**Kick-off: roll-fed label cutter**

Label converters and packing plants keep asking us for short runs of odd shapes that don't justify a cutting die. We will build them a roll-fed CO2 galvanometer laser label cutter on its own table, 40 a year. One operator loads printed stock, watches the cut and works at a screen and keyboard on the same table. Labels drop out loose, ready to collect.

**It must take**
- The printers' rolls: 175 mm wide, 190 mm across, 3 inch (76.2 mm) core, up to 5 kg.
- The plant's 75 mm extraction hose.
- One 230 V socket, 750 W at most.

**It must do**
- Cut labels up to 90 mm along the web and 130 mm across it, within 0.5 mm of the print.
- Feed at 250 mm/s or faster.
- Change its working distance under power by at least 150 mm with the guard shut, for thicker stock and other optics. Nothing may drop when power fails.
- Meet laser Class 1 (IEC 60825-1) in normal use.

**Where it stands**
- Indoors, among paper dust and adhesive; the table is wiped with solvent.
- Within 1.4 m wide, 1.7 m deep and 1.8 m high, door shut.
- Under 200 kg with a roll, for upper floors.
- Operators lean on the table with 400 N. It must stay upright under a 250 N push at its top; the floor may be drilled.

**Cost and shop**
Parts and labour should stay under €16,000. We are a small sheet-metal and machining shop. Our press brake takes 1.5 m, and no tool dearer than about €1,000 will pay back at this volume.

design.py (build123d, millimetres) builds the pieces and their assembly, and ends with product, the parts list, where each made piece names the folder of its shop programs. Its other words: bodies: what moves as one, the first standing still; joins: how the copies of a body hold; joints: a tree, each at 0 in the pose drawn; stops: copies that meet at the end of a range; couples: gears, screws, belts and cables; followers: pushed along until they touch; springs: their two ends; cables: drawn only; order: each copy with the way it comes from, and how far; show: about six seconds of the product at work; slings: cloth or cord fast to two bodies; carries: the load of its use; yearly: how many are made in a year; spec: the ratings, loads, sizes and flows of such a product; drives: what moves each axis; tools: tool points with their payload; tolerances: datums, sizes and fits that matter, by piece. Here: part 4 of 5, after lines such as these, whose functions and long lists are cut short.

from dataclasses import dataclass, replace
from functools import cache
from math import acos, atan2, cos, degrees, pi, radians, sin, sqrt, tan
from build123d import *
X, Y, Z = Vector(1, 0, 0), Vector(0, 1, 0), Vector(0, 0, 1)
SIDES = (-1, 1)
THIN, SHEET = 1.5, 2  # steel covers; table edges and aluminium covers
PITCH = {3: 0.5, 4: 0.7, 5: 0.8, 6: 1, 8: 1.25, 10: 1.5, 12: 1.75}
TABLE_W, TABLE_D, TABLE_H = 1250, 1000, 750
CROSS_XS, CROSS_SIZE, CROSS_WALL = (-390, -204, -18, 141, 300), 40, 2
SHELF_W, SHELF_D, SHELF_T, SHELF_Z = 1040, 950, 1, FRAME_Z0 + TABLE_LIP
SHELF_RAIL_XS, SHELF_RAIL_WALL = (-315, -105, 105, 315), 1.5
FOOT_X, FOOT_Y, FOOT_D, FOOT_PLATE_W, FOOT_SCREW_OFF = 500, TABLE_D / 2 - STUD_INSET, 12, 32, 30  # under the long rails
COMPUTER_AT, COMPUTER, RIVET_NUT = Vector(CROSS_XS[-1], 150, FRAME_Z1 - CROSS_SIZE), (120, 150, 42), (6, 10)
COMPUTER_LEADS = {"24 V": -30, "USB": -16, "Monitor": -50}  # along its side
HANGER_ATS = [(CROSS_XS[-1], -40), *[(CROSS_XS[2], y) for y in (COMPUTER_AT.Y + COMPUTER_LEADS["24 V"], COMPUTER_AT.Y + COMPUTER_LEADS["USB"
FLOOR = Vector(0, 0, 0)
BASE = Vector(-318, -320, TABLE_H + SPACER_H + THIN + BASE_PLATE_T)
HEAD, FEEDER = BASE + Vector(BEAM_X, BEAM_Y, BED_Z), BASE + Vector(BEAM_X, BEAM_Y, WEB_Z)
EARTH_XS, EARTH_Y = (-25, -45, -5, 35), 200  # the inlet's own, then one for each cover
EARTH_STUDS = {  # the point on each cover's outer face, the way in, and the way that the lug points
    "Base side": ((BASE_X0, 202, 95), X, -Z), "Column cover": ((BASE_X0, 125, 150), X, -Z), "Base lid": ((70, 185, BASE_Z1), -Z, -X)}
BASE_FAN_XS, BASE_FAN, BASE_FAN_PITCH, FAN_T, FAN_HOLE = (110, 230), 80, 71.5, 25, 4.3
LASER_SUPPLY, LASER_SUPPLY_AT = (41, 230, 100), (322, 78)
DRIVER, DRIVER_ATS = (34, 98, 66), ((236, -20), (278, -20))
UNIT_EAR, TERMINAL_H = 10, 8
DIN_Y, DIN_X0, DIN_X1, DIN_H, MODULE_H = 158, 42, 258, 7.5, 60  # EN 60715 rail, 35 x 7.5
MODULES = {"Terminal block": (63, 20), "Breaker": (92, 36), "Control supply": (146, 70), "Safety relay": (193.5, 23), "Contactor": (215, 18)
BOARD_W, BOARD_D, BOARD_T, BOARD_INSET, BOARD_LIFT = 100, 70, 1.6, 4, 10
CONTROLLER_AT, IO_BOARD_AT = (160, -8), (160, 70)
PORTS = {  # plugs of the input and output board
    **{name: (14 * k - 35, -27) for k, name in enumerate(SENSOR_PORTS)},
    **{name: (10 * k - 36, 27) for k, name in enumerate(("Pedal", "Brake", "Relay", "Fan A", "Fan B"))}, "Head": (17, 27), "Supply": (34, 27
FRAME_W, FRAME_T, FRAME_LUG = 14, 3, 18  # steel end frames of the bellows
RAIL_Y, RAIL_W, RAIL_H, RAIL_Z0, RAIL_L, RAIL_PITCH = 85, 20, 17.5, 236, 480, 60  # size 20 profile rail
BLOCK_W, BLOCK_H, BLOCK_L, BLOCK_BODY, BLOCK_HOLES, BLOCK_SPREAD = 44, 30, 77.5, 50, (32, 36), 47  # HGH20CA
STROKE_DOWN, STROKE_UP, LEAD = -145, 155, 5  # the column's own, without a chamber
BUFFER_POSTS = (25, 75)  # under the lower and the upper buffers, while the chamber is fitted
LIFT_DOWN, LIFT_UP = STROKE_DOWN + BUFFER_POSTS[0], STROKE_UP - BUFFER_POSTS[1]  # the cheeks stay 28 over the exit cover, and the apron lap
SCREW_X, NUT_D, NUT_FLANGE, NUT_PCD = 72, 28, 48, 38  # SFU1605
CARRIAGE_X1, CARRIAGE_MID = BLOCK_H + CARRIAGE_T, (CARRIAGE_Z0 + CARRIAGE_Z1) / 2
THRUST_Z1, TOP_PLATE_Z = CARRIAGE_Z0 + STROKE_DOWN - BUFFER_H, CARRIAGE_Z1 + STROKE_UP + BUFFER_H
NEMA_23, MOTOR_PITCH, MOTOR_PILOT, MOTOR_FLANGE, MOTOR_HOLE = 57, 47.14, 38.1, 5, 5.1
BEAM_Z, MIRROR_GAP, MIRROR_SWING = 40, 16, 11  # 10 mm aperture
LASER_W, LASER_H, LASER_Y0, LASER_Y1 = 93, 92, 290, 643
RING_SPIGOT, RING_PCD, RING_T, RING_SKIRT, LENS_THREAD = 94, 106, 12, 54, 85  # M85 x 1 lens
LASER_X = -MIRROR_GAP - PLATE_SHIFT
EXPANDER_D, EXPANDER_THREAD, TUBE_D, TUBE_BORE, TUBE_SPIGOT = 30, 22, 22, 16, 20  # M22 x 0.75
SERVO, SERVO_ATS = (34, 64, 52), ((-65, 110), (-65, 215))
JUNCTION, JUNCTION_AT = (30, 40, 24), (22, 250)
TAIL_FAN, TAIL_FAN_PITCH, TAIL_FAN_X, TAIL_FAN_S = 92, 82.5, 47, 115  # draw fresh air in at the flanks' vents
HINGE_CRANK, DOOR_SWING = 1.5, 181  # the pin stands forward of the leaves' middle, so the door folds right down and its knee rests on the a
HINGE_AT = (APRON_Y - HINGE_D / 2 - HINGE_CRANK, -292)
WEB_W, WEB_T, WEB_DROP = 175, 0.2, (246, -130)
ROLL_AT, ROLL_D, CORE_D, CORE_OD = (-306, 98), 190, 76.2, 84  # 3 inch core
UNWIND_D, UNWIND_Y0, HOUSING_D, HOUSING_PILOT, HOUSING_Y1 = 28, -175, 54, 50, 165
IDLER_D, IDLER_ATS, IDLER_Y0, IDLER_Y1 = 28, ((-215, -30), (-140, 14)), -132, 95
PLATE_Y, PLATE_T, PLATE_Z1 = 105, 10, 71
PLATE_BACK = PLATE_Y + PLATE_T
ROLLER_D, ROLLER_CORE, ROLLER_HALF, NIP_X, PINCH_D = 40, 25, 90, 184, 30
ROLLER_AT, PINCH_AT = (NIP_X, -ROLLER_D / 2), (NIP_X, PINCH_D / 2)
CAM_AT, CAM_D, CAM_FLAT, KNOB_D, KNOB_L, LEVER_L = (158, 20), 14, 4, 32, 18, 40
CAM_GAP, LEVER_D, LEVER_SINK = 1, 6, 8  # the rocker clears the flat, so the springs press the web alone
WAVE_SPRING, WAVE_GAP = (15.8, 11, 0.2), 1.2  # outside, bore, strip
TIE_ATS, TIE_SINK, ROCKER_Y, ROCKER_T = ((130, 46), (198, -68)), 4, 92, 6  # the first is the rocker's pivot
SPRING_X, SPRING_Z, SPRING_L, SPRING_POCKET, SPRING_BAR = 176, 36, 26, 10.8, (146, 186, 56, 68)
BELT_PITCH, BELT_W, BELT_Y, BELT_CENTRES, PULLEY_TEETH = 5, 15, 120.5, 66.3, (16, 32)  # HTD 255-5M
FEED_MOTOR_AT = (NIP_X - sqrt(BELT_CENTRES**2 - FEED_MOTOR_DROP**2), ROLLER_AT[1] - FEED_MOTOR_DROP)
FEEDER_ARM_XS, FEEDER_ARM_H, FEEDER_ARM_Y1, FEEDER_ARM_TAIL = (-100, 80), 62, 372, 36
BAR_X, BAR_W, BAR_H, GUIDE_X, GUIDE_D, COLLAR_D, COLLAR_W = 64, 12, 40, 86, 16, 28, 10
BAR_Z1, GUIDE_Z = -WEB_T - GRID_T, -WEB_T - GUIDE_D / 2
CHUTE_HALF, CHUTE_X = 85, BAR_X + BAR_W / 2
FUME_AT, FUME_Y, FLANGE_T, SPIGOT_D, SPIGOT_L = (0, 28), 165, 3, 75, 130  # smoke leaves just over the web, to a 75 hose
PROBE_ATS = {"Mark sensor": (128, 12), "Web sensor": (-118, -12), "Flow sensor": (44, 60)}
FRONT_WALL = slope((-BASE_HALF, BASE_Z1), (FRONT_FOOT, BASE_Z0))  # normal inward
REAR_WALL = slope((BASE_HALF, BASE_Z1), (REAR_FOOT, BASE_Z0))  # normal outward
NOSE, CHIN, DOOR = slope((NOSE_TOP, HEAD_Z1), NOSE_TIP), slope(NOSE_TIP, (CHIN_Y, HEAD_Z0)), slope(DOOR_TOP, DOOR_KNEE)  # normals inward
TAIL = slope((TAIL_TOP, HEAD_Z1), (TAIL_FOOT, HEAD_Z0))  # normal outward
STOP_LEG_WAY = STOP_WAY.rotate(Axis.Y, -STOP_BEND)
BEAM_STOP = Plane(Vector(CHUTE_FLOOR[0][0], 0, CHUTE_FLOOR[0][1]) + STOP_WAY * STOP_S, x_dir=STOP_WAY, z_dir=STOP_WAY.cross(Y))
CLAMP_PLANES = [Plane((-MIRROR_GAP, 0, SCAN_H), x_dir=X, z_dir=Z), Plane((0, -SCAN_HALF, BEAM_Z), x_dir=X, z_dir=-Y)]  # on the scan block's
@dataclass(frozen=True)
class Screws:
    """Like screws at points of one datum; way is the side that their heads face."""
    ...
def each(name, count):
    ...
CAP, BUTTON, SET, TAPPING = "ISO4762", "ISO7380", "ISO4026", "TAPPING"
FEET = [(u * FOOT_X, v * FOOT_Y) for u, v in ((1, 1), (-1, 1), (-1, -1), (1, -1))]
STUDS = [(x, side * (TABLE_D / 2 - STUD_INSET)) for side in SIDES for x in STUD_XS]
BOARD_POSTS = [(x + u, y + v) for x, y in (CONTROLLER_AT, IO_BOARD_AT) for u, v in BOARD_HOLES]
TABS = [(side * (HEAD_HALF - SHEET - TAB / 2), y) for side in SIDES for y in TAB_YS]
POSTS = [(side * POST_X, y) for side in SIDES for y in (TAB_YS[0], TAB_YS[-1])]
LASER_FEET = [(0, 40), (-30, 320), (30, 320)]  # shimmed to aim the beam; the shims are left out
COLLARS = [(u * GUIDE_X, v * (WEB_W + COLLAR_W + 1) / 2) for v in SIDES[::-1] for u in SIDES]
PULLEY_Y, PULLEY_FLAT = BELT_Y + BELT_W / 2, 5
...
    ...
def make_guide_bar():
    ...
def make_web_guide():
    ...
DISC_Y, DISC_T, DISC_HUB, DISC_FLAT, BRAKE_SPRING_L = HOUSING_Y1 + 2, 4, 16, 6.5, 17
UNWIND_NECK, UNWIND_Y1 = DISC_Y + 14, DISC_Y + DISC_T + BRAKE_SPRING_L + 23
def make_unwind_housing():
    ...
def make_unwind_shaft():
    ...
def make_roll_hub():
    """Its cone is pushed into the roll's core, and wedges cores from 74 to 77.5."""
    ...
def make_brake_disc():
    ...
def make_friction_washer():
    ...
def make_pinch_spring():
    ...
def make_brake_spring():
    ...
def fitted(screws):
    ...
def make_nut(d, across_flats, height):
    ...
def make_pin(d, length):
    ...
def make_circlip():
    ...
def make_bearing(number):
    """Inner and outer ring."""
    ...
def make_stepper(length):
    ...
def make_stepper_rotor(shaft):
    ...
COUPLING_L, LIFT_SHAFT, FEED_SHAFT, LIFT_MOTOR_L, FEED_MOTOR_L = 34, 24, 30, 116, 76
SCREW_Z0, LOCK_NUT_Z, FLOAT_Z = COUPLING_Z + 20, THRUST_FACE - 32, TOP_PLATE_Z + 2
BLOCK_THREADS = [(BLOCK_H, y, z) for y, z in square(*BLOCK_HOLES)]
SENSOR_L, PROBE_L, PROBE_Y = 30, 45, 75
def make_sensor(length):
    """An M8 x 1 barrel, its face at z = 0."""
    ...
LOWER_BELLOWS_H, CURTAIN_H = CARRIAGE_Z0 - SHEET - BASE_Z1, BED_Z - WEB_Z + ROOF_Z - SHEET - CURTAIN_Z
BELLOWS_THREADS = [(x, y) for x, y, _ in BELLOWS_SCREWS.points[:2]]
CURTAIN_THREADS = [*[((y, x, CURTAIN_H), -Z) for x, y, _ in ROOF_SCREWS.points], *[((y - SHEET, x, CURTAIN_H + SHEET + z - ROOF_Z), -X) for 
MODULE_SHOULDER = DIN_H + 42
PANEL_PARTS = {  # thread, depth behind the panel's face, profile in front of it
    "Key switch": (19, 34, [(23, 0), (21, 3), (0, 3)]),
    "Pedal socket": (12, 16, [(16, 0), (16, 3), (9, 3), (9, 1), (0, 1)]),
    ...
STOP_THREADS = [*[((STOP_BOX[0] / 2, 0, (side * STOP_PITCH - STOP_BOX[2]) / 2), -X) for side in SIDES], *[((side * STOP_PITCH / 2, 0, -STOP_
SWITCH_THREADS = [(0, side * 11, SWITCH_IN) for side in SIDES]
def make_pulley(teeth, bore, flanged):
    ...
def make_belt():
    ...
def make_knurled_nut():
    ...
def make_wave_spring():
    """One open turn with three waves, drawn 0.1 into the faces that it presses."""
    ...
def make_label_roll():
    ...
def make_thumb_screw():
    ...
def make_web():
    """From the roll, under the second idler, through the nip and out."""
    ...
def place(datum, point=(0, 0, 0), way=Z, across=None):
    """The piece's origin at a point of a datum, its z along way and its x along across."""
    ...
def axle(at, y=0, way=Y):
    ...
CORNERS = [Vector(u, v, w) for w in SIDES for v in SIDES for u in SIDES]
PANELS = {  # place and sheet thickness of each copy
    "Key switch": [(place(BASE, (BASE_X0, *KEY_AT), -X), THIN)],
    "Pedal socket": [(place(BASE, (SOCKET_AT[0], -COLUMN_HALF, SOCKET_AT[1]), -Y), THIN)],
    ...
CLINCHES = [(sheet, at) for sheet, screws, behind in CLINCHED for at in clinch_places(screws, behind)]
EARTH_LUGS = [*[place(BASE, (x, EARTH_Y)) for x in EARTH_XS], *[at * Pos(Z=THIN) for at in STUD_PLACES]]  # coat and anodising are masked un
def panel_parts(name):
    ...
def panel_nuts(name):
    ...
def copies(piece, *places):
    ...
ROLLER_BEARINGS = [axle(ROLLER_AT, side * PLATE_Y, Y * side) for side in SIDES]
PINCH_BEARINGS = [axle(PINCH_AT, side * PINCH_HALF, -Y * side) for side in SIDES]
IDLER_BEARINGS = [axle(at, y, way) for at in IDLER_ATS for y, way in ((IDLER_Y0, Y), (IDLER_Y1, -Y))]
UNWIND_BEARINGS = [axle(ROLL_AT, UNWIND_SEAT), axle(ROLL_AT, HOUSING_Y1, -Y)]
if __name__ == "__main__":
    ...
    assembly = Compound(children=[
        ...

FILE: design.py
        *copies(make_feeder_arm(), *[place(FEEDER, (x, 0)) for x in FEEDER_ARM_XS]),  # Feeder arm
        *fitted(BACK_PLATE_SCREWS),  # Back plate screw
        *fitted(FEEDER_SCREWS),  # Feeder screw
        *copies(make_pin(6, 50), *[place(BASE, (x, y, FEEDER_ARM_TAIL), -Z) for x, y in FEEDER_DOWELS]),  # Feeder dowel
        place(FEEDER) * make_front_plate(),  # Front plate-1
        *copies(make_tie_bar(), *[axle(at) for at in TIE_ATS]),  # Tie bar
        *fitted(TIE_SCREWS),  # Tie bar screw
        place(FEEDER) * make_spring_bar(),  # Spring bar-1
        *fitted(SPRING_BAR_SCREWS),  # Spring bar screw
        axle(ROLLER_AT) * make_feed_shaft(),  # Feed shaft-1
        axle(ROLLER_AT, -ROLLER_HALF) * make_roller_sleeve(),  # Roller sleeve-1
        *copies(make_bearing("6001")[0], *ROLLER_BEARINGS),  # Roller bearing inner
        *copies(make_bearing("6001")[1], *ROLLER_BEARINGS),  # Roller bearing outer
        axle(FEED_MOTOR_AT, PLATE_Y) * make_stepper(FEED_MOTOR_L),  # Feed motor-1
        axle(FEED_MOTOR_AT, PLATE_Y) * make_stepper_rotor(FEED_SHAFT),  # Feed rotor-1
        *fitted(FEED_MOTOR_SCREWS),  # Feed motor screw, thread lock
        *copies(make_nut(5, 8, 4.7), *[axle((x, z), PLATE_Y - MOTOR_FLANGE, -Y) for x, _, z in FEED_MOTOR_SCREWS.points]),  # Feed motor nut
        axle(FEED_MOTOR_AT, PULLEY_Y) * make_pulley(PULLEY_TEETH[0], 8, flanged=True),  # Motor pulley-1
        axle(ROLLER_AT, PULLEY_Y) * make_pulley(PULLEY_TEETH[1], 12, flanged=False),  # Roller pulley-1
        *fitted(PULLEY_SCREWS),  # Pulley set screw, thread lock
        place(FEEDER) * make_belt(),  # Feed belt-1
        *copies(make_rocker_arm(), place(FEEDER, (0, -ROCKER_Y - ROCKER_T)), place(FEEDER, (0, ROCKER_Y))),  # Rocker arm
        axle(PINCH_AT) * make_pinch_axle(),  # Pinch axle-1
        axle(PINCH_AT) * make_pinch_roller(),  # Pinch roller-1
        *copies(make_bearing("6801")[0], *PINCH_BEARINGS),  # Pinch bearing inner
        *copies(make_bearing("6801")[1], *PINCH_BEARINGS),  # Pinch bearing outer
        *copies(make_pinch_spacer(), *[axle(PINCH_AT, side * PINCH_HALF, Y * side) for side in SIDES]),  # Pinch spacer
        *copies(make_pinch_spring(), *[place(FEEDER, (SPRING_X, side * (ROCKER_Y + ROCKER_T / 2), SPRING_Z)) for side in SIDES]),  # Pinch spring
        axle(CAM_AT) * make_cam_shaft(),  # Cam shaft-1
        axle(CAM_AT, PLATE_Y - WAVE_GAP) * make_wave_spring(),  # Cam wave washer-1
        axle(CAM_AT, KNOB_Y) * make_cam_knob(),  # Cam knob-1
        *fitted(KNOB_SCREWS),  # Knob set screw, thread lock
        place(FEEDER, (CAM_AT[0] - LEVER_L, KNOB_Y, CAM_AT[1]), X) * make_pin(LEVER_D, LEVER_L - KNOB_D / 2 + LEVER_SINK),  # Cam lever-1

        *copies(make_plate_bar(), *[place(FEEDER, (side * BAR_X, 0)) for side in SIDES]),  # Plate bar
        *fitted(BAR_SCREWS),  # Plate bar screw
        place(FEEDER) * make_cutting_plate(),  # Cutting plate-1
        *fitted(CUTTING_SCREWS),  # Cutting plate screw
        place(FEEDER) * make_chute_floor(),  # Chute floor-1
        place(FEEDER) * make_chute_roof(),  # Chute roof-1
        *copies(make_chute_side(), place(FEEDER, (0, -CHUTE_HALF)), place(FEEDER, (0, CHUTE_HALF - SHEET))),  # Chute side
        place(FEEDER) * make_chamber_tray(),  # Chamber tray-1
        place(FEEDER) * make_web_bridge(),  # Web bridge-1
        *fitted(BRIDGE_SCREWS),  # Web bridge screw
        place(FEEDER) * make_fume_flange(),  # Fume flange-1
        axle(FUME_AT, PLATE_BACK + FLANGE_T) * make_fume_elbow(),  # Fume elbow-1
        place(FEEDER, (FUME_AT[0], FUME_Y, FUME_AT[1] - SPIGOT_L), Z, Y) * make_spigot(),  # Spigot-1
        *fitted(FLANGE_SCREWS),  # Fume flange screw
        *fitted(CHUTE_SCREWS),  # Chute screw
        Location(FEEDER) * BEAM_STOP.location * make_beam_stop(),  # Beam stop-1
        *fitted(STOP_SCREWS),  # Beam stop screw
        *copies(make_guide_bar(), *[axle((side * GUIDE_X, GUIDE_Z)) for side in SIDES]),  # Guide bar
        *copies(make_web_guide(), *[axle((x, GUIDE_Z), y) for x, y in COLLARS]),  # Web guide
        *copies(make_thumb_screw(), *[place(FEEDER, (x, y, 8 - WEB_T)) for x, y in COLLARS]),  # Thumb screw
        *copies(make_idler_axle(), *[axle(at) for at in IDLER_ATS]),  # Idler axle
        *copies(make_idler_tube(), *[axle(at) for at in IDLER_ATS]),  # Idler tube
        *copies(make_bearing("6802")[0], *IDLER_BEARINGS),  # Idler bearing inner
        *copies(make_bearing("6802")[1], *IDLER_BEARINGS),  # Idler bearing outer
        *copies(make_idler_spacer(), *[axle(at, IDLER_Y1) for at in IDLER_ATS]),  # Idler spacer
        *copies(make_circlip(), *[axle(at, IDLER_Y0, -Y) for at in IDLER_ATS]),  # Idler circlip
        *fitted(IDLER_SCREWS),  # Idler screw
        *fitted(GUIDE_SCREWS),  # Guide bar screw
        axle(PROBE_ATS["Mark sensor"], PROBE_Y) * make_sensor(PROBE_L),  # Mark sensor-1
        axle(PROBE_ATS["Web sensor"], PROBE_Y) * make_sensor(PROBE_L),  # Web sensor-1
        axle(PROBE_ATS["Flow sensor"], PROBE_Y + PROBE_L - SENSOR_L) * make_sensor(SENSOR_L),  # Flow sensor-1
        axle(ROLL_AT) * make_unwind_housing(),  # Unwind housing-1
        *fitted(HOUSING_SCREWS),  # Unwind housing screw
        *copies(make_bearing("6004")[0], *UNWIND_BEARINGS),  # Unwind bearing inner
        *copies(make_bearing("6004")[1], *UNWIND_BEARINGS),  # Unwind bearing outer
        axle(ROLL_AT) * make_unwind_shaft(),  # Unwind shaft-1
        axle(ROLL_AT, HOUSING_Y1) * make_friction_washer(),  # Friction washer-1
        axle(ROLL_AT, DISC_Y) * make_brake_disc(),  # Brake disc-1
        axle(ROLL_AT, DISC_Y + DISC_T) * make_brake_spring(),  # Brake spring-1
        axle(ROLL_AT, UNWIND_Y1, -Y) * make_knurled_nut(),  # Brake nut-1
        *copies(make_roll_hub(), *[axle(ROLL_AT, side * WEB_W / 2, Y * side) for side in SIDES]),  # Roll hub
        *fitted(HUB_SCREWS),  # Hub set screw
        axle(ROLL_AT, -WEB_W / 2) * make_label_roll(),  # Label roll-1
        place(FEEDER) * make_web(),  # Web-1
        place(FEEDER) * make_deck(),  # Deck-1
        *fitted(DECK_SCREWS),  # Deck screw
        *fitted(DECK_STOP_SCREWS),  # Deck stop screw
        place(FEEDER) * make_exit_cover(),  # Exit cover-1
        place(FEEDER) * make_exit_face(),  # Exit face-1
        place(FEEDER) * make_exit_pan(),  # Exit pan-1
        place(FEEDER) * make_exit_pan_face(),  # Exit pan face-1
        place(FEEDER) * make_exit_back(),  # Exit back-1
        *fitted(EXIT_SCREWS),  # Exit cover screw
        *fitted(EXIT_BACK_SCREWS),  # Exit back screw
        *panel_parts("Push button"),  # Push button
        *panel_nuts("Push button"),  # Push button nut
        *panel_parts("Speed dial"),  # Speed dial
        *panel_nuts("Speed dial"),  # Speed dial nut
    ])


# ---------------------------------------------------------------- pieces
ALL_SCREWS = [screws for screws in list(globals().values()) if isinstance(screws, Screws)]
STEEL, SHEET_STEEL, STAINLESS, BAR_STEEL = "mild steel S235", "steel DC01", "stainless steel 304", "steel C45"
ALUMINIUM, SHEET_ALUMINIUM = "aluminium 6061-T6", "aluminium 5052-H32"
WHITE, CLEAR_ANODISED, BLACK_ANODISED = "white paint", "anodised aluminium", "black anodised aluminium"


def made(material, finish, *names):
    return {name: {"folder": name.lower().replace(" ", "_"), "material": material, "finish": finish} for name in names}


def bought(what, material, finish, grams, *threads, **more):
    return {"bought": what, "material": material, "finish": finish, "grams": grams, **({"threads": list(threads)} if threads else {}), **more}


def thread(male, d, start, way, length, pitch=None):
    return {"male": male, "d": d, "pitch": pitch or PITCH[d], "from": list(start), "to": list(Vector(start) + way * length)}


def panel_pieces(name, what, finish, grams):
    d = PANEL_PARTS[name][0]
    return {name: bought(what, "PA6", finish, grams, thread(True, d, (0, 0, 0), -Z, 10, 1)), f"{name} nut": bought(f"panel nut M{d} x 1", "PA6", "black plastic", 2, thread(False, d, (0, 0, 0), Z, 3, 1))}


def barrel(what, length, grams):
    return bought(what, STAINLESS, STAINLESS, grams, thread(True, 8, (0, 0, 0), Z, length, 1))


def rings(name, what):
    return {f"{name} inner": {"bought": what}, f"{name} outer": {"bought": what}}


LIFT_MOTOR = "NEMA 23 stepper motor 2 N m, 4 A, shaft 8 x 24, with spring-applied 24 V brake 2 N m"
FEED_MOTOR = "NEMA 23 stepper motor 1.8 N m, 4 A, long shaft 8 x 30 with a flat"
GALVANOMETER = "moving-magnet galvanometer motor for 10 mm aperture, 0.01 N m, with optical position encoder"
BALL_SCREW, MONITOR, HINGE = "ball screw SFU1605 with machined ends and flanged nut", "17 inch monitor 24 V 20 W", "aluminium weld-on cranked butt hinge 62 x 40"
THRUST_BEARING, LINEAR_GUIDE = "angular-contact ball bearing 7001, 12 x 28 x 8, of a matched pair", "profile rail HGR20 x 480 with HGH20CA blocks"
FOOT, FOOT_THREAD = "levelling foot 40, M12 with locking patch and a hexagon socket on top", thread(True, FOOT_D, (0, 0, 4), Z, SHELF_Z - 4.5)

PIECES = {
    **made(SHEET_STEEL, WHITE, "Long rail", "Short rail", "Leg", "Table corner", "Base tub", "Base side", "Base lid", "Column cover", "Column top", "Column cap",
           "Deck", "Exit cover", "Exit face", "Exit back", "Exit pan", "Exit pan face"),
    **made(SHEET_STEEL, "zinc steel", "Lid bracket"),
    **made(STEEL, WHITE, "Cross rail", "Shelf rail", "Foot plate", "Fume flange", "Fume elbow", "Spigot", "Lid tab"),
    **made(STEEL, "grey paint", "Spine foot", "Spine plate", "Spine channel"),
    **made(STEEL, "zinc steel", "Retainer", "Brake disc"),
    **made(STEEL, "blackened steel", "Rocker arm"),
    **made("stainless steel 420", "stainless steel", "Cam shaft"),
    **made(STAINLESS, STAINLESS, "Table top", "Shelf"),
    **made("stainless steel 303", "stainless steel", "Guide bar", "Tie bar", "Pinch roller", "Thrust sleeve", "Pinch spacer", "Idler spacer"),
    **made(BAR_STEEL, "nickel", "Feed shaft", "Pinch axle", "Idler axle", "Unwind shaft"),
    **made(SHEET_ALUMINIUM, WHITE, "Head cover", "Right flank", "Left flank", "Cover tab", "Head pan", "Shroud", "Hood roof", "Right cheek", "Left cheek", "Apron", "Door",
           "Chute floor", "Chute roof", "Chute side", "Chamber tray"),
    **made(SHEET_ALUMINIUM, BLACK_ANODISED, "Bellows frame", "Beam stop", "Fan bracket", "Field mask", "Cutting plate"),
    **made(SHEET_ALUMINIUM, CLEAR_ANODISED, "Web bridge"),
    **made(ALUMINIUM, CLEAR_ANODISED, "Base spacer", "Base plate", "Carriage plate", "Carriage arm", "Nut shelf", "Optical bed", "Back plate", "Front plate", "Feeder arm", "Plate bar",
           "Pan post", "Spring bar", "Cam knob", "Idler tube", "Web guide", "Unwind housing", "Roll hub"),
    **made(ALUMINIUM, BLACK_ANODISED, "Motor plate", "Thrust block", "Top plate", "Switch holder", "Scan block", "Lens ring", "Combiner block", "Beam tube", "Galvanometer clamp"),
    **made("PC", "#34383c plastic", "Window"),
    **made("rubber NBR", "black rubber", "Roller sleeve"),
    **made("cork", "cork", "Friction washer"),
    **made("spring steel", "spring steel", "Pinch spring", "Brake spring"),
    **made("FR4", "green plastic", "IO board"),
    **made(STEEL, WHITE, "Rail gusset"),
    **{screws.name: {"bought": screws.ordered_as()} for screws in ALL_SCREWS},
    "Top stud": {"bought": "STUD M5x12"},
    "Top nut": {"bought": "ISO4032 M5"},
    "Earth stud": {"bought": "STUD M4x10"},
    "Earth nut": {"bought": "ISO10511 M4"},
    "Mask stud": {"bought": "STUD M4x15"},
    "Mask nut": {"bought": "ISO10511 M4"},
    "Feed motor nut": {"bought": "ISO4032 M5"},
    "Clinch nut": {"bought": "CLINCH M4"},
    "Lock nut, thread lock": {"bought": "ISO4035 M12x1"},
    "Sensor nut": {"bought": "ISO4035 M8x1"},
    "Top clip": {"bought": "DIN6799 8"},
    "Bed dowel": {"bought": "ISO2338 5x20"},
    "Galvanometer dowel": {"bought": "ISO2338 5x20"},
    "Spine dowel": {"bought": "ISO2338 6x24"},
    "Feeder dowel": {"bought": "ISO2338 6x50"},
    "Cam lever": {"bought": "ISO2338 6x32"},
    "Brake nut": {"bought": "DIN466 M10"},
    # All five sizes are ordered sealed and greased for life (2RS); balls and seals are left out
    **rings("Top bearing", "BEARING 6000"),
    **rings("Roller bearing", "BEARING 6001"),
    **rings("Pinch bearing", "BEARING 6801"),
    **rings("Idler bearing", "BEARING 6802"),
    **rings("Unwind bearing", "BEARING 6004"),
    "Thrust bearing inner": bought(THRUST_BEARING, "bearing steel 100Cr6", "steel", 7),
    "Thrust bearing outer": bought(THRUST_BEARING, "bearing steel 100Cr6", "steel", 15),
    "Levelling foot": bought(FOOT, STEEL, "zinc steel", 50, FOOT_THREAD),
    "Anchor foot": bought(f"{FOOT}, with a lug for an M10 floor bolt", STEEL, "zinc steel", 135, FOOT_THREAD),
    "Cam wave washer": bought("wave spring washer 15.8 x 11 x 0.2, free height 1.7, 25 N at 1.2", "spring steel", "blackened steel", 0.2, flexible=True),
    "Rivet nut": bought("blind rivet nut M4, small head", STEEL, "zinc steel", 1.3, thread(False, 4, (0, 0, 0), Z, RIVET_NUT[1])),
    "Cable hanger": bought("self-adhesive stand-off cable clamp, 4 to 5", "PA6", "black plastic", 1),
    "Idler circlip": bought("circlip DIN 471 15 x 1", "spring steel", "blackened steel", 0.7, flexible=True),
    "Thumb screw": bought("knurled thumb screw DIN 653 M4x8", STAINLESS, STAINLESS, 5, thread(True, 4, (0, 0, 0), -Z, 8)),
    "Board post": bought("hexagon spacer M3 x 10, male and female", "brass C360", "nickel", 2, thread(True, 3, (0, 0, 0), -Z, 6), thread(False, 3, (0, 0, BOARD_LIFT), -Z, 7)),
    "Earth lug": bought("toothed ring terminal M4", "copper", "tin", 2),
    "Loom grommet": bought("cable grommet 30", "rubber EPDM", "black rubber", 3),
    "Lead grommet": bought("cable grommet 12", "rubber EPDM", "black rubber", 1),
    "Guard grommet": bought("cable grommet 16", "rubber EPDM", "black rubber", 1),
    "Front grommet": bought("cable grommet 12", "rubber EPDM", "black rubber", 1),
    "Buffer": bought("rubber buffer 15 x 12, M4 stud", "rubber NR", "black rubber", 5, thread(True, 4, (0, 0, 0), -Z, 8)),
    **{f"{end} buffer post": bought(f"hexagon spacer M4 x {length}, male and female", STEEL, "zinc steel", round(length / 3), thread(True, 4, (0, 0, 0), -Z, 8), thread(False, 4, (0, 0, length), -Z, 10))
       for end, length in zip(("Lower", "Upper"), BUFFER_POSTS)},
    "Profile rail": bought(LINEAR_GUIDE, "bearing steel 100Cr6", "steel", 1060),
    "Rail block": bought(LINEAR_GUIDE, "bearing steel 100Cr6", "steel", 300, *[thread(False, 5, point, -X, 7) for point in BLOCK_THREADS]),
    "Ball screw": bought(BALL_SCREW, "bearing steel 100Cr6", "steel", 800, thread(True, 12, (0, 0, LOCK_NUT_Z - 2), Z, 10, 1)),
    "Ball nut": bought(BALL_SCREW, "bearing steel 100Cr6", "steel", 200),
    "Coupling": bought("jaw coupling 25 x 34, clamp hubs 8 and 10", ALUMINIUM, CLEAR_ANODISED, 35),
    "Lift motor": bought(LIFT_MOTOR, STEEL, "black paint", 1250),
    "Lift rotor": bought(LIFT_MOTOR, STEEL, "steel", 350),
    "Feed motor": bought(FEED_MOTOR, STEEL, "black paint", 750),
    "Feed rotor": bought(FEED_MOTOR, STEEL, "steel", 330),
    "Motor pulley": bought("toothed pulley HTD 5M, 16 teeth, 15 wide, bore 8, two flanges", ALUMINIUM, "aluminium", 20, thread(False, 4, (4, 0, 0), X, 6)),
    "Roller pulley": bought("toothed pulley HTD 5M, 32 teeth, 15 wide, bore 12, no flanges", ALUMINIUM, "aluminium", 85, thread(False, 4, (6, 0, 0), X, 16)),
    "Feed belt": bought("toothed belt HTD 255-5M-15, 5 mm pitch", "rubber CR", "black rubber", 15),
    "Drag chain": bought("drag chain 16 x 21, R45, with tapped steel end brackets and tie combs", "PA6", "black plastic", 110, *[thread(False, 4, (BLOCK_H, y, z), -X, 5) for _, y, z in CHAIN_END_SCREWS.points]),
    "Lower bellows": bought("pleated way-cover bellows 324 x 106, 20 folds, with steel end frames", "fabric", "black fabric", 700, *[thread(False, 4, at, -Z, FRAME_T) for at in at_z(LOWER_BELLOWS_H, *BELLOWS_THREADS)]),
    "Upper bellows": bought("pleated way-cover bellows 324 x 106, 15 folds, with steel end frames", "fabric", "black fabric", 500, *[thread(False, 4, at, Z, FRAME_T) for at in at_z(0, *BELLOWS_THREADS)]),
    "Chamber bellows": bought("pleated flame-retardant laser-guard bellows 208 x 272, 5 folds, with steel end frames", "fabric", "black fabric", 900, *[thread(False, 4, at, way, FRAME_T) for at, way in CURTAIN_THREADS]),
    "Home switch": barrel("inductive home switch M8 x 30, 24 V PNP", SENSOR_L, 12),
    "Limit switch": barrel("inductive limit switch M8 x 30, 24 V PNP", SENSOR_L, 12),
    "Mark sensor": barrel("side-looking contrast sensor M8 x 45, 24 V PNP", PROBE_L, 18),
    "Web sensor": barrel("side-looking diffuse sensor M8 x 45, 24 V PNP", PROBE_L, 18),
    "Flow sensor": barrel("air flow sensor M8 x 30, 24 V PNP", SENSOR_L, 12),
    "Laser source": bought("sealed RF CO2 laser source 30 W, air-cooled, 48 V 10 A, with thermostat", ALUMINIUM, BLACK_ANODISED, 5400, *[thread(False, 6, point, Z, 11) for point in at_z(0, *LASER_FEET)]),
    "Beam expander": bought("beam expander 4x for 10.6 um, M22 x 0.75", ALUMINIUM, BLACK_ANODISED, 80, thread(True, EXPANDER_THREAD, (0, 0, 0), -Z, 5, 0.75)),
    "Beam combiner": bought("zinc selenide beam combiner in a 25 mm mount", ALUMINIUM, BLACK_ANODISED, 40),
    "Red pointer": bought("red diode pointer module 12 x 30 with aiming screws, 5 V 0.1 W", "brass C360", "brass", 15),
    "Scan lens": bought("zinc selenide f-theta lens F 300, M85 x 1", ALUMINIUM, BLACK_ANODISED, 380, thread(True, LENS_THREAD, (0, 0, 0), Z, 10, 1)),
    "Galvanometer": bought(GALVANOMETER, STAINLESS, STAINLESS, 130),
    "Galvanometer rotor": bought(GALVANOMETER, STAINLESS, STAINLESS, 15),
    "X mirror": bought("coated silicon scan mirror 16 x 18 x 2", "glass", "gold", 1.2),
    "Y mirror": bought("coated silicon scan mirror 17 x 31 x 2", "glass", "gold", 2.2),
    "Servo driver": bought("galvanometer servo driver, XY2-100, +-15 V, 2 A lasting, 10 A peak from its own 4700 uF on each rail", ALUMINIUM, BLACK_ANODISED, 130),
    "Head terminals": bought("plug-in terminal module, 12 ways", "PA6", "green plastic", 40),
    "Head fan": bought("fan 120 x 25 with finger guards, 24 V 4 W", "PBT-GF30", "black plastic", 160),
    "Tail fan": bought("fan 92 x 25 with finger guards, 24 V 3 W", "PBT-GF30", "black plastic", 100),
    "Base fan": bought("fan 80 x 25 with finger guards and filter, 24 V 2 W", "PBT-GF30", "black plastic", 85),
    "Hinge frame leaf": bought(HINGE, ALUMINIUM, "aluminium", 10),
    "Hinge door leaf": bought(HINGE, ALUMINIUM, "aluminium", 8),
    "Door switch": bought("coded magnetic safety switch, two channels, 24 V", "PA6-GF30", "red plastic", 20, *[thread(False, 4, point, X, 12) for point in SWITCH_THREADS]),
    "Door magnet": bought("coded latching magnet for the door switch, 8 N", "PA6-GF30", "red plastic", 10),
    "Mains inlet": bought("mains inlet IEC C14 230 V 10 A with switch, fuse and filter", "PA6-GF30 V0", "black plastic", 110),
    "Laser supply": bought("enclosed power supply 230 V to 48 V 15 A", ALUMINIUM, "aluminium", 1400),
    "Scanner supply": bought("enclosed power supply 230 V to +-15 V 5 A", ALUMINIUM, "aluminium", 480),
    "Control supply": bought("rail power supply 230 V to 24 V 4 A", "PC V0", "grey plastic", 270),
    "Stepper driver": bought("stepper driver 48 V 4.2 A, with an enable input and a ready output", ALUMINIUM, BLACK_ANODISED, 230),
    "Mounting rail": bought("top-hat rail EN 60715, 35 x 7.5 x 216", STEEL, "zinc steel", 75),
    "Terminal block": bought("distribution terminal block L, N, PE, 230 V", "PA6 V0", "grey plastic", 60),
    "Breaker": bought("circuit breaker, two poles, C6, 230 V", "PA6 V0", "white plastic", 210),
    "Safety relay": bought("safety relay, two channels, 24 V", "PA6 V0", "yellow plastic", 160),
    "Contactor": bought("contactor, two poles, 230 V 20 A, coil 24 V", "PA6 V0", "white plastic", 130),
    "Fuse terminal": bought("rail fuse terminal with a 5 x 20 fuse, T4 A, 125 V DC", "PA6 V0", "grey plastic", 20),
    "Marking controller": bought("USB marking controller board, XY2-100 and two stepper axes, 5 V 3 W", "FR4", "green plastic", 70),
    "Computer": bought("fanless computer 24 V 25 W", ALUMINIUM, BLACK_ANODISED, 950),
    "Monitor": bought(MONITOR, "ABS", "black plastic", 1900),
    "Monitor screen": bought(MONITOR, "glass", "#1c5a9c plastic", 600),
    "Keyboard": bought("wireless keyboard", "ABS", "black plastic", 480),
    "Mouse": bought("wireless mouse", "ABS", "black plastic", 90),
    "Stop button": bought("emergency stop button, two channels, in a box 56 x 40 x 60", "PA6", "red plastic", 130, *[thread(False, 4, at, way, 8) for at, way in STOP_THREADS]),
    **panel_pieces("Key switch", "key switch 19 mm, two poles, 24 V, key free only when off", "chrome", 35),
    **panel_pieces("Pedal socket", "panel socket M12 for a start pedal", "black plastic", 10),
    **panel_pieces("Push button", "push button 16 mm, 24 V", "black plastic", 10),
    **panel_pieces("Speed dial", "panel potentiometer 10k with knob", "black plastic", 20),
    **panel_pieces("Emission lamp", "panel lamp 8 mm, 24 V 0.3 W", "grey plastic", 4),
    "Label roll": bought("roll of label stock 190 x 175 on a 3 inch core", "card", "#f0eee6 paint", 3600, prop=True),
    "Web": bought("label web 175", "card", "#d9cf8e paint", 20, prop=True, flexible=True),
}


# ---------------------------------------------------------------- bodies and joins
def one(*names):
    return [f"{name}-1" for name in names]


def names(*patterns):
    return [name for screws in patterns for name in screws.names()]


BODIES = {
    "frame": ["Base plate-1"],
    "lift screw": [*one("Lift rotor", "Coupling", "Ball screw", "Thrust sleeve", "Lock nut, thread lock", "Top bearing inner", "Top clip"), *each("Thrust bearing inner", 2)],
    "head": [
        *one("Carriage plate", "Nut shelf", "Ball nut", "Optical bed", "Laser source", "Beam tube", "Combiner block", "Beam combiner", "Red pointer", "Beam expander", "Scan block", "Lens ring",
             "Scan lens", "Head terminals", "Head pan", "Head cover", "Right flank", "Left flank", "Emission lamp", "Emission lamp nut", "Shroud", "Hood roof", "Right cheek", "Left cheek",
             "Apron", "Door switch", "Field mask", "Lower bellows", "Upper bellows", "Chamber bellows", "Drag chain"),
        *each("Rail block", 4), *each("Cover tab", len(TABS)), *each("Pan post", len(POSTS)), *each("Mask stud", 4), *each("Mask nut", 4),
        *[copy for name in ("Carriage arm", "Bellows frame", "Bed dowel", "Galvanometer", "Galvanometer clamp", "Galvanometer dowel", "Servo driver", "Fan bracket", "Head fan", "Tail fan", "Lead grommet", "Hinge frame leaf") for copy in each(name, 2)],
        *names(BLOCK_SCREWS, ARM_SCREWS, SHELF_END_SCREWS, NUT_SCREWS, FRAME_SCREWS, CHAIN_END_SCREWS, BED_SCREWS, LASER_SCREWS, COMBINER_SCREWS, RING_SCREWS, GALVO_SCREWS, OPTIC_SCREWS,
               SERVO_SCREWS, BRACKET_SCREWS, HEAD_FAN_SCREWS, TAIL_FAN_SCREWS, POST_SCREWS, PAN_SCREWS, COVER_SCREWS, SHROUD_SCREWS, SWITCH_SCREWS, CLAMP_SCREWS, BELLOWS_SCREWS, ROOF_SCREWS, EAVE_SCREWS)],
    "x mirror": ["Galvanometer rotor-1", "X mirror-1"],
    "y mirror": ["Galvanometer rotor-2", "Y mirror-1"],
    "door": [*one("Door", "Window", "Door magnet"), *each("Hinge door leaf", 2)],
    "feed roller": [*one("Feed shaft", "Roller sleeve", "Roller pulley"), PULLEY_SCREWS.names()[1], *each("Roller bearing inner", 2)],
    "feed rotor": one("Feed rotor", "Motor pulley", PULLEY_SCREWS.name),
    "rocker": ["Pinch axle-1", *each("Rocker arm", 2), *each("Pinch spacer", 2), *each("Pinch bearing inner", 2)],
    "pinch roller": ["Pinch roller-1", *each("Pinch bearing outer", 2)],
    "cam": one("Cam shaft", "Cam knob", KNOB_SCREWS.name, "Cam lever"),
    "outer idler": ["Idler tube-1", "Idler bearing outer-1", "Idler bearing outer-2"],
    "inner idler": ["Idler tube-2", "Idler bearing outer-3", "Idler bearing outer-4"],
    "unwind": [*one("Unwind shaft", "Friction washer", "Brake disc", "Brake spring", "Brake nut", "Label roll"), *each("Roll hub", 2), *HUB_SCREWS.names(), *each("Unwind bearing inner", 2)],
}


def joined(how, first, *others):
    return [[first, other, how] for other in others]


def paired(how, firsts, seconds):
    return [[a, b, how] for a, b in zip(firsts, seconds)]


def table_welds():
    """MIG along the mitres and round each corner, ground flush."""
    for k, corner in enumerate(CORNERS):
        level = 2 * (corner.Z > 0)
        long, short, leg = f"Long rail-{1 + level + (corner.Y > 0)}", f"Short rail-{1 + level + (corner.X > 0)}", f"Leg-{1 + k % 4}"
        yield from joined("weld", f"Table corner-{k + 1}", long, short, leg) + joined("weld", leg, long, short) + joined("weld", long, short)


JOINS = [
    *table_welds(),
    *[join for rail in each("Cross rail", len(CROSS_XS)) for join in joined("weld", rail, "Long rail-3", "Long rail-4")],
    *[join for rail in each("Shelf rail", len(SHELF_RAIL_XS)) for join in joined("weld", rail, "Long rail-1", "Long rail-2")],
    *paired("weld", each("Foot plate", len(FEET)), [f"Long rail-{1 + (y > 0)}" for _, y in FEET]),
    *joined("weld", "Rail gusset-1", "Long rail-1", "Foot plate-3"), *joined("weld", "Rail gusset-2", "Long rail-1", "Foot plate-4"),
    *joined("weld", "Long rail-3", "Rail gusset-3", "Rail gusset-4"),
    *joined("crimp", f"Cross rail-{len(CROSS_XS)}", *each("Rivet nut", 2)),  # set with a blind rivet tool
    *paired("glue", each("Cable hanger", len(HANGER_ATS)), [f"Cross rail-{CROSS_XS.index(x) + 1}" for x, _ in HANGER_ATS]),
    *joined("press", "Table top-1", *each("Top stud", len(STUDS))),
    *joined("glue", "Table top-1", *each("Cross rail", len(CROSS_XS)), "Long rail-3", "Long rail-4", "Short rail-3", "Short rail-4"),  # a polyurethane bead, against drumming
    *paired("snap", each("Loom grommet", 4), one("Table top", "Base tub", "Table top", "Base tub")),
    *joined("snap", "Exit back-1", "Guard grommet-1"),
    *paired("snap", each("Lead grommet", 2), one("Head pan", "Hood roof")),
    *joined("snap", "Base tub-1", "Front grommet-1"),
    *joined("rests", "Table top-1", "Monitor-1", "Keyboard-1", "Mouse-1"),
    *paired("press", each("Clinch nut", len(CLINCHES)), one(*[sheet for sheet, _ in CLINCHES])),
    *paired("press", each("Earth stud", len(EARTH_STUDS)), one(*EARTH_STUDS)),
    *joined("weld", "Base tub-1", "Base side-1"),
    *joined("weld", "Base lid-1", *each("Lid tab", 2)),
    *joined("press", "Base plate-1", *each("Spine dowel", 2), *each("Feeder dowel", 2)),
    *joined("snap", "Mounting rail-1", *one("Terminal block", "Breaker", "Control supply", "Safety relay"), *each("Contactor", 2), *each("Fuse terminal", 2)),
    *joined("weld", "Spine plate-1", "Spine foot-1", "Spine channel-1"),
    *joined("weld", "Spine foot-1", "Spine channel-1"),
    *joined("weld", "Column cover-1", "Column top-1"),
    *joined("clamp", "Coupling-1", "Lift rotor-1", "Ball screw-1"),
    *joined("glue", "Upper bellows-1", "Column cap-1"),  # this dust cover's top frame is on hook-and-loop tape
    *paired("press", each("Bed dowel", 2), each("Carriage arm", 2)),
    *paired("glue", each("Galvanometer rotor", 2), one("X mirror", "Y mirror")),
    *paired("clamp", each("Galvanometer clamp", 2), each("Galvanometer", 2)),
    *joined("press", "Scan block-1", *each("Galvanometer dowel", 2)),
    *joined("press", "Hood roof-1", *each("Mask stud", 4)),
    *joined("weld", "Head cover-1", "Right flank-1", "Left flank-1"),
    *paired("weld", each("Cover tab", len(TABS)), [f"{'Right' if x > 0 else 'Left'} flank-1" for x, _ in TABS]),
    *joined("weld", "Hood roof-1", "Shroud-1", "Right cheek-1", "Left cheek-1"),
    *joined("weld", "Apron-1", "Right cheek-1", "Left cheek-1", *each("Hinge frame leaf", 2)),
    *joined("weld", "Door-1", *each("Hinge door leaf", 2)),
    *joined("glue", "Door-1", "Window-1", "Door magnet-1"),  # acrylic foam tape
    *joined("glue", "Feed shaft-1", "Roller sleeve-1"),
    *joined("press", "Feed shaft-1", *each("Roller bearing inner", 2)),
    *joined("press", "Pinch roller-1", *each("Pinch bearing outer", 2)),
    *joined("press", "Pinch axle-1", *each("Rocker arm", 2)),
    *joined("glue", "Cam knob-1", "Cam lever-1"),  # retaining compound
    *paired("press", each("Idler bearing outer", 4), ["Idler tube-1", "Idler tube-1", "Idler tube-2", "Idler tube-2"]),
    *paired("snap", each("Idler circlip", 2), each("Idler axle", 2)),
    *joined("press", "Unwind housing-1", *each("Unwind bearing outer", 2)),
    *joined("glue", "Brake disc-1", "Friction washer-1"),
    *joined("rests", "Cutting plate-1", "Web-1"),
    *[join for side in each("Chute side", 2) for join in joined("weld", side, "Chute floor-1", "Chute roof-1")],
    *joined("weld", "Chamber tray-1", "Chute floor-1", "Chute roof-1", *each("Chute side", 2)),
    *joined("weld", "Fume elbow-1", "Fume flange-1", "Spigot-1"),
    *joined("weld", "Exit cover-1", "Exit face-1", "Exit pan-1"),
    *joined("weld", "Exit pan face-1", "Exit pan-1", "Exit face-1"),
]


# ---------------------------------------------------------------- joints and drives
def hinge(name, on, at, axis, **more):
    return {"name": name, "type": "hinge", "on": on, "moves": name, "at": list(at), "axis": list(axis), **more}


def feeder_hinge(name, at, on="frame", **more):
    return hinge(name, on, FEEDER + Vector(at[0], 0, at[1]), Y, **more)


JOINTS = [
    {"name": "lift", "type": "slide", "on": "frame", "moves": "head", "at": list(BASE + Vector(RAIL_H, 0, CARRIAGE_MID)), "axis": list(Z), "range": [LIFT_DOWN, LIFT_UP]},
    hinge("lift screw", "frame", BASE + Vector(SCREW_X, 0, THRUST_Z1), Z),
    hinge("x mirror", "head", HEAD + Vector(-MIRROR_GAP, 0, BEAM_Z), Z, range=[-MIRROR_SWING, MIRROR_SWING]),
    hinge("y mirror", "head", HEAD + Z * BEAM_Z, Y, range=[-MIRROR_SWING, MIRROR_SWING]),
    hinge("door", "head", HEAD + Vector(0, *HINGE_AT), X, range=[0, DOOR_SWING], holds_by="hand"),  # its weight and the switch's magnet keep it shut, and it hangs open on the apron
    feeder_hinge("feed roller", ROLLER_AT),
    feeder_hinge("feed rotor", FEED_MOTOR_AT),
    feeder_hinge("rocker", TIE_ATS[0], range=[-4.5, 0]),
    feeder_hinge("pinch roller", PINCH_AT, "rocker"),
    feeder_hinge("cam", CAM_AT, holds_by=["Cam wave washer-1", "Cam shaft-1"]),
    feeder_hinge("outer idler", IDLER_ATS[0]),
    feeder_hinge("inner idler", IDLER_ATS[1]),
    feeder_hinge("unwind", ROLL_AT, holds_by=["Friction washer-1", "Unwind housing-1"]),
]
COUPLES = [
    {"follows": "lift screw", "drive": "lift", "ratio": -360 / LEAD, "between": ["Ball screw-1", "Ball nut-1"], "unit": True},
    {"follows": "feed rotor", "drive": "feed roller", "between": ["Motor pulley-1", "Roller pulley-1"], "belt": "Feed belt-1"},
    {"follows": "pinch roller", "drive": "feed roller", "between": ["Pinch roller-1", "Roller sleeve-1"], "friction": True},
]
DRIVES = [
    {"joint": "lift", "by": ["Lift motor-1", "Lift rotor-1"], "rated": 1400, "peak": 2200, "speed": 20, "brake": True},
    {"joint": "x mirror", "by": ["Galvanometer-1", "Galvanometer rotor-1"], "rated": 0.01, "peak": 0.05, "speed": 760},
    {"joint": "y mirror", "by": ["Galvanometer-2", "Galvanometer rotor-2"], "rated": 0.01, "peak": 0.05, "speed": 760},
    {"joint": "feed roller", "by": ["Feed motor-1", "Feed rotor-1"], "rated": 1.4, "peak": 2.4, "speed": 860},
]

# ---------------------------------------------------------------- order of assembly
def put(what, way=None, travel=60, **more):
    what = [what] if isinstance(what, str) else list(what)
    return {"put": what, **({"from": list(way), "travel": travel} if way else {}), **more}


def along(what, *moves):
    return put(what, path=[list(move) for move in moves])


def group(name, *steps):
    return {"group": name, "steps": list(steps)}


def drive_in(*patterns):
    steps = []
    for screws in patterns:
        by_way = {}
        for name, way in zip(screws.names(), screws.ways or [screws.way] * len(screws.points)):
            by_way.setdefault(tuple(way), []).append(name)
        steps += [put(some, way, screws.length + (15 if screws.standard == SET else 2)) for way, some in by_way.items()]
    return steps


def bearing(name, number, way, travel=20):
    return put([f"{name} inner-{number}", f"{name} outer-{number}"], way, travel)


def earth_steps(cover):
    k, way = list(EARTH_STUDS).index(cover) + 1, EARTH_STUDS[cover][1]
    return put(f"Earth stud-{k}", -way, 12), put(f"Earth lug-{len(EARTH_XS) + k}", way, 12), put(f"Earth nut-{k}", way, 12)


def clinch_steps(sheet):
    by_way = {}
    for name, (holder, at) in zip(each("Clinch nut", len(CLINCHES)), CLINCHES):
        if holder == sheet:
            by_way.setdefault(tuple(round(value, 4) for value in at.z_axis.direction), []).append(name)
    return [put(some, way, 5) for way, some in by_way.items()]


def panel_steps(name, way):
    count = len(PANELS[name])
    return put(each(name, count), way, PANEL_PARTS[name][1] + 2), put(each(f"{name} nut", count), -way, PANEL_PARTS[name][1])


TABLE_STEPS = [
    put("Long rail-1"), put("Short rail-1", Z, 120), put("Short rail-2", Z, 120), put("Long rail-2", Z, 120),
    put(each("Shelf rail", len(SHELF_RAIL_XS)), Z, 100), put(each("Foot plate", 4), Z, 100), put(["Rail gusset-1", "Rail gusset-2"], Z, 100),
    *[put(leg, Z, 120) for leg in each("Leg", 4)],
    group("front rail", put("Long rail-3"), put(["Rail gusset-3", "Rail gusset-4"], -X, TABLE_W / 2)),
    *[put(rail, Z, 120) for rail in ("@front rail", "Long rail-4", "Short rail-3", "Short rail-4")],
    put(each("Cross rail", len(CROSS_XS)), Z),
    *[put(f"Table corner-{k + 1}", corner.normalized()) for k, corner in enumerate(CORNERS)],
    put([*each("Levelling foot", 2), *each("Anchor foot", 2)], -Z, 30),
    along("Shelf-1", Z * 200, -Y * 1100), along(SHELF_SCREWS.names(), Z * 200, -Y * 1100),
    group("top", put("Table top-1"), put(each("Top stud", len(STUDS)), Z, 15), put(["Loom grommet-1", "Loom grommet-3"], Z, 10), put("Stop button-2", Z, 10), *drive_in(TABLE_STOP_SCREWS)),
    put("@top", Z, 20), along(each("Top nut", len(STUDS)), -Z * 250, -Y * 1000),
    along([*each("Rivet nut", 2), *each("Cable hanger", len(HANGER_ATS))], -Z * 200, X * 700),
    along("Computer-1", -Z * 200, X * 420), along(COMPUTER_SCREWS.names(), -Z * 200, X * 420),
]
BASE_STEPS = [
    group("tub", put("Base tub-1"), *clinch_steps("Base tub"),
          group("side", put("Base side-1"), *clinch_steps("Base side"), *earth_steps("Base side")), put("@side", -X, 20),
          put(["Loom grommet-2", "Front grommet-1"], -FRONT_WALL.z_dir, 10), put("Loom grommet-4", Z, 10), along("Base plate-1", Z * 5, X * 480),
          put(each("Base fan", 2), -REAR_WALL.z_dir, 4), *drive_in(BASE_FAN_SCREWS),
          put("Mains inlet-1", -X), *drive_in(INLET_SCREWS), put("Key switch-1", -X, 40), along("Key switch nut-1", X * 100, -Y * 60, Z * 100)),
    put(each("Base spacer", 4), Z, 20), put("@tub", Z, 20), along(ANCHOR_SCREWS.names(), -Z * 250, -Y * 500),
    group("channel", put("Spine channel-1"), *clinch_steps("Spine channel")),
    group("spine", put("Spine foot-1"), put("Spine plate-1", Z, 20), put("@channel", -X, 20)),
    put("@spine", Z, 130), *drive_in(FOOT_SCREWS), put(each("Spine dowel", 2), Z, 26),
    group("lid bracket", put("Lid bracket-1"), *clinch_steps("Lid bracket")), put("@lid bracket", X, 40), *drive_in(LID_BRACKET_SCREWS),
    put("Mounting rail-1", Z, 120), *drive_in(DIN_SCREWS),
    put([*one("Terminal block", "Breaker", "Control supply", "Safety relay"), *each("Contactor", 2), *each("Fuse terminal", 2)], Z, 120),
    put([*each("Stepper driver", 2), "Scanner supply-1"], Z, 120), put("Laser supply-1", Z, 120), *drive_in(UNIT_SCREWS),
    along(each("Earth lug", len(EARTH_XS)), Z * 20, -Y * 10, Z * 100), *drive_in(EARTH_SCREWS),
    put(each("Board post", len(BOARD_POSTS)), Z, 20), put(one("Marking controller", "IO board"), Z, 120), *drive_in(BOARD_SCREWS),
]
LIFT_STEPS = [
    group("lift drive", put("Motor plate-1"), put(["Lift motor-1", "Lift rotor-1"], -Z, 40), *drive_in(LIFT_MOTOR_SCREWS), put("Coupling-1", Z, 20)),
    along("@lift drive", X * 3, Z * 90, X * 300), *drive_in(MOTOR_PLATE_SCREWS),
    put("Drag chain-1", X, 350), *drive_in(CHAIN_FOOT_SCREWS),
    group("screw", put("Thrust block-1"), bearing("Thrust bearing", 1, Z), bearing("Thrust bearing", 2, Z), put("Retainer-1", Z, 10), *drive_in(RETAINER_SCREWS),
          put(each("Lower buffer post", 2), Z, 12), put(["Buffer-1", "Buffer-2"], Z, 12), put(["Ball screw-1", "Ball nut-1"], Z), put("Thrust sleeve-1", -Z, 40), put("Lock nut, thread lock-1", -Z, 30)),
    along("@screw", Z * 18, X * 130), *drive_in(THRUST_SCREWS),
    put(each("Profile rail", 2), X, 30), *drive_in(RAIL_SCREWS),
    put(["Rail block-1", "Rail block-2"], Z, 400), put(["Rail block-3", "Rail block-4"], Z, 300),
    group("carriage", put("Carriage plate-1"), put(each("Carriage arm", 2), X, 10), *drive_in(ARM_SCREWS), put("Nut shelf-1", X, 90), *drive_in(SHELF_END_SCREWS),
          put("Bellows frame-1", -Z, 10), put("Bellows frame-2", Z, 10), *drive_in(FRAME_SCREWS), put(each("Bed dowel", 2), Z, 15)),
    put("@carriage", Z, 380), *drive_in(BLOCK_SCREWS, NUT_SCREWS, CHAIN_END_SCREWS),
    group("top end", put("Top plate-1"), put(each("Upper buffer post", 2), -Z, 12), put(["Buffer-3", "Buffer-4"], -Z, 12)),
    put("@top end", Z, 120), *drive_in(TOP_PLATE_SCREWS), bearing("Top bearing", 1, Z), put("Top clip-1", -X, 16, path=[list(-X * 9), list(Z * 30)]),
    put(each("Switch holder", 3), Y, 100), *drive_in(HOLDER_SCREWS), put(["Home switch-1", *each("Limit switch", 2)], Y, 100), put(each("Sensor nut", 3), Y, 100),
    put("Column cap-1", Z), *drive_in(CAP_SCREWS),
]
FEEDER_STEPS = [
    group("feed roller", put("Feed shaft-1"), put("Roller sleeve-1", Y, 240), bearing("Roller bearing", 1, -Y, 50), bearing("Roller bearing", 2, Y, 50)),
    group("rocker", put("Pinch roller-1"), put("Pinch axle-1", Y, 200), bearing("Pinch bearing", 1, -Y), bearing("Pinch bearing", 2, Y), put("Pinch spacer-1", -Y, 15), put("Pinch spacer-2", Y, 15),
          put("Rocker arm-2", Y, 15), put("Tie bar-1", -Y, 25), put("Rocker arm-1", -Y, 25)),
    *[group(f"idler {k}", put(f"Idler tube-{k}"), put(f"Idler axle-{k}", Y, 240), bearing("Idler bearing", 2 * k - 1, -Y), bearing("Idler bearing", 2 * k, Y, 25),
            put(f"Idler circlip-{k}", -Y, 5), put(f"Idler spacer-{k}", Y, 20)) for k in (1, 2)],
    group("chute", put("Chute side-2"), put(["Chute floor-1", "Chute roof-1"], -Y, 20), put("Chute side-1", -Y, 20), put("Chamber tray-1", Z, 90),
          put("Beam stop-1", STOP_LEG_WAY, 240), *drive_in(STOP_SCREWS)),
    group("fume duct", put("Fume flange-1"), put("Fume elbow-1", Y, 20), put("Spigot-1", -Z, 20)),
    group("unwind", put("Unwind housing-1"), bearing("Unwind bearing", 1, -Y), bearing("Unwind bearing", 2, Y)),
    group("brake", put("Brake disc-1"), put("Friction washer-1", -Y, 10)),
    group("bridge", put("Web bridge-1"), *clinch_steps("Web bridge")),
    group("deck", put("Deck-1"), *clinch_steps("Deck"), put("Stop button-1", -X, 10), *drive_in(DECK_STOP_SCREWS)),
    group("exit cover", put("Exit cover-1"), put("Exit pan-1", -Z, 10), put("Exit face-1", -Y, 10), put("Exit pan face-1", -Y, 10), *panel_steps("Push button", -Y), *panel_steps("Speed dial", -Y)),
    group("exit back", put("Exit back-1"), *clinch_steps("Exit back"), put("Guard grommet-1", X, 10)),
    group("feeder", put("Back plate-1"), put(each("Feeder arm", 2), Y, 10), *drive_in(BACK_PLATE_SCREWS),
          put(each("Plate bar", 2), -Y, 10), *drive_in(BAR_SCREWS), put("Cutting plate-1", Z, 90), *drive_in(CUTTING_SCREWS),
          put(each("Guide bar", 2), -Y, 10), put(["@idler 1", "@idler 2"], -Y, 10), *drive_in(GUIDE_SCREWS, IDLER_SCREWS),
          put(["Web guide-1", "Web guide-2"], -Y, 230), put(["Web guide-3", "Web guide-4"], -Y, 40), put(each("Thumb screw", 4), Z, 10),
          put("@chute", -Z, 110), put(CHUTE_SCREWS.names()[:2], -X, 50), put(CHUTE_SCREWS.names()[2:], X, 50),
          put(["Feed motor-1", "Feed rotor-1"], -Y, 40), *drive_in(FEED_MOTOR_SCREWS), put(each("Feed motor nut", 4), -Y, 80),
          put("@feed roller", -Y, 50), put("@bridge", Z, 90), put(BRIDGE_SCREWS.names()[2:], Y, 18), put("Cam wave washer-1", -Y, 10), put("Cam shaft-1", -Y, 20), put("@rocker", Vector(0, -1, 0), 5, path=[list(-Y * 4.5), list(Z * 90)]), put("Tie bar-2", -Y, 10),
          put(each("Pinch spring", 2), Z), put("Spring bar-1", Z, 30), put("Front plate-1", -Y, 70), *drive_in(TIE_SCREWS, SPRING_BAR_SCREWS), put(BRIDGE_SCREWS.names()[:2], -Y, 18),
          put(["Motor pulley-1", "Roller pulley-1"], Y, 30), *drive_in(PULLEY_SCREWS),
          put("Feed belt-1", in_place="wound"),  # slipped over the pulleys and tightened by sliding the motor in its slots
          put(one("Mark sensor", "Web sensor", "Flow sensor"), Y, 50), put(each("Sensor nut", 6)[3:], Y, 15),
          put("@fume duct", Y, 280), *drive_in(FLANGE_SCREWS), put("@unwind", Y, 20), *drive_in(HOUSING_SCREWS), put("Unwind shaft-1", -Y, 120), put("@brake", Y), put("Brake spring-1", Y), put("Brake nut-1", Y, 30),
          put("@deck", Z, 80), *drive_in(DECK_SCREWS), put("@exit cover", -Y, 360), put("@exit back", Y, 100), *drive_in(EXIT_SCREWS, EXIT_BACK_SCREWS),
          group("knob", put("Cam knob-1"), put("Cam lever-1", -X, 15)), put("@knob", -Y, 20), *drive_in(KNOB_SCREWS)),
    along("@feeder", Z * 0.5, -Y * 180), put(FEEDER_SCREWS.names(), Z, 200), put(each("Feeder dowel", 2), Z, 120),
    group("lid", put("Base lid-1"), put(each("Lid tab", 2), -X, 20), *clinch_steps("Base lid"), *earth_steps("Base lid")),
    put("@lid", X, 340), *drive_in(LID_SCREWS, LAP_SCREWS, LID_TAB_SCREWS, LID_SIDE_SCREWS),
    group("column cover", put("Column cover-1"), put("Column top-1", Z, 10), *earth_steps("Column cover"), *panel_steps("Pedal socket", -Y)),
    put("@column cover", Z, 660), *drive_in(COLUMN_SCREWS),
    put(["Lower bellows-1", "Upper bellows-1"], X, 110), *drive_in(BELLOWS_FOOT_SCREWS, BELLOWS_SCREWS),
]
HEAD_STEPS = [
    *[group(f"galvanometer {k}", put([f"Galvanometer-{k}", f"Galvanometer rotor-{k}"]), put(f"Galvanometer clamp-{k}", -plane.z_dir, 55), put(mirror, -plane.z_dir, 10), put(f"{CLAMP_SCREWS.name}-{k}", plane.y_dir, 32))
      for k, mirror, plane in zip((1, 2), one("X mirror", "Y mirror"), CLAMP_PLANES)],
    group("scanner", put("Scan block-1"), put("Galvanometer dowel-1", Z, 15), put("Galvanometer dowel-2", -Y, 15), put("@galvanometer 1", Z, 50), put("@galvanometer 2", -Y, 75), *drive_in(GALVO_SCREWS)),
    group("combiner", put("Combiner block-1"), put("Beam combiner-1", Z, 40), put("Red pointer-1", X, 20), *drive_in(OPTIC_SCREWS), put("Beam expander-1", -Y, 10), put("Beam tube-1", Y, 10)),
    *[group(f"fan {k}", put(f"Fan bracket-{k}"), put(f"Head fan-{k}", X, 10), put(HEAD_FAN_SCREWS.names()[4 * k - 4 : 4 * k], -X, 10)) for k in (1, 2)],
    group("optics", put("Optical bed-1"), put("Lens ring-1", -Z, 20), put("@scanner", Z, 10), *drive_in(RING_SCREWS), put("Scan lens-1", -Z, 75),
          along("@combiner", Y * 6, Z * 80), *drive_in(COMBINER_SCREWS), along("Laser source-1", Y * 10, Z * 70), *drive_in(LASER_SCREWS),
          put(each("Pan post", len(POSTS)), -Z, 40), *drive_in(POST_SCREWS), put([*each("Servo driver", 2), "Head terminals-1"], Z, 110), *drive_in(SERVO_SCREWS), put(["@fan 1", "@fan 2"], Z, 120), *drive_in(BRACKET_SCREWS)),
    put("@optics", Z, 80), *drive_in(BED_SCREWS),
    group("pan", put("Head pan-1"), put("Lead grommet-1", Z, 10)), put("@pan", -Z, 70), *drive_in(PAN_SCREWS),
    group("head cover", put("Head cover-1"), put("Right flank-1", X, 10), put("Left flank-1", -X, 10), put(each("Cover tab", len(TABS)), -Z, 20), *panel_steps("Emission lamp", -NOSE.z_dir),
          along(each("Tail fan", 2), -TAIL.z_dir * 20, -Y * 140, -Z * 200), *drive_in(TAIL_FAN_SCREWS)),
    put("@head cover", Z, 190), *drive_in(COVER_SCREWS),
    group("hood", put("Hood roof-1"), put(each("Mask stud", 4), Z, 18), put("Shroud-1", Z, 10), put("Right cheek-1", X, 10), put("Left cheek-1", -X, 10), put("Apron-1", -Y, 30),
          put(["Hinge frame leaf-1", "Hinge door leaf-1"], -Y, 15), put(["Hinge frame leaf-2", "Hinge door leaf-2"], -Y, 15), put("Door-1", -Y, 15),
          put("Window-1", DOOR.z_dir, 20), put("Door magnet-1", DOOR.z_dir, 20), put("Door switch-1", X, 20), *drive_in(SWITCH_SCREWS), put("Lead grommet-2", Z, 10),
          put("Field mask-1", -Z, 40), put(each("Mask nut", 4), -Z, 40)),
    along("@hood", -Z * 60, -Y * 300), *drive_in(SHROUD_SCREWS),
    put("Chamber bellows-1", in_place="opened"),  # slid in folded, and drawn up to the roof
    *drive_in(ROOF_SCREWS, EAVE_SCREWS, CURTAIN_SCREWS),
]
LOADING_STEPS = [
    put("Roll hub-2", -Y, 300), put("Hub set screw-2", Z, 15), put("Label roll-1", -Y, 280), put("Roll hub-1", -Y, 120), put("Hub set screw-1", Z, 15), put("Web-1", in_place="threaded"),
    put(["Monitor-1", "Monitor screen-1"], Z), put(["Keyboard-1", "Mouse-1"], Z),
]

# ---------------------------------------------------------------- cables, none shown
@dataclass(frozen=True)
class Terminal:
    """Where a cable ends, from the base's datum, and the way that it leaves."""

    at: Vector
    way: Vector


def terminal(datum, point, way):
    return Terminal(datum - BASE + Vector(point), way)


def module(name, side, across=0, copy=0, row=34):
    middle, width = MODULES[name]
    return terminal(BASE, (middle + copy * width + across, DIN_Y + side * row, MODULE_SHOULDER), Z)


def strip(datum, size, at, along=0):
    return terminal(datum, (at[0], at[1] + along, size[2] + TERMINAL_H), Z)


def port(name):
    return terminal(BASE + Vector(IO_BOARD_AT), (*PORTS[name], BOARD_LIFT + BOARD_T + 6), Z)


def controller(x, y):
    return terminal(BASE + Vector(CONTROLLER_AT), (x, y, BOARD_LIFT + BOARD_T + 10), Z)


def laser_supply(along):
    return terminal(BASE + Vector(LASER_SUPPLY_AT), (-LASER_SUPPLY[0] / 2 - TERMINAL_H, along, LASER_SUPPLY[2] - 10), -X)


def laser(along):
    return terminal(HEAD, (LASER_X - LASER_W / 2 - 6, LASER_Y0 + along, LASER_H - 4), -X)


def driver(k, along):
    return strip(BASE, DRIVER, DRIVER_ATS[k], along)


def servo(k, along):
    return strip(HEAD, SERVO, SERVO_ATS[k], along)


def junction(along):
    return strip(HEAD, JUNCTION, JUNCTION_AT, along)


def computer(lead):
    return terminal(COMPUTER_AT, (-COMPUTER[0] / 2, COMPUTER_LEADS[lead], -COMPUTER[2] / 2), -X)


def lug(k):
    return terminal(FLOOR, (EARTH_LUGS[k] * Pos(0, -18, 3.2)).position, -EARTH_LUGS[k].y_axis.direction)


def tail_fan(side):
    return terminal(HEAD, TAIL.from_local_coords((side * (TAIL_FAN_X + TAIL_FAN / 2), TAIL_FAN_S, -SHEET - FAN_T / 2)), X * side)


def rear_of(where, depth):
    return terminal(FLOOR, (where * Pos(Z=depth)).position, where.z_axis.direction * (1 if depth > 0 else -1))


def panel_rear(name):
    return rear_of(PANELS[name][0][0], -PANEL_PARTS[name][1])
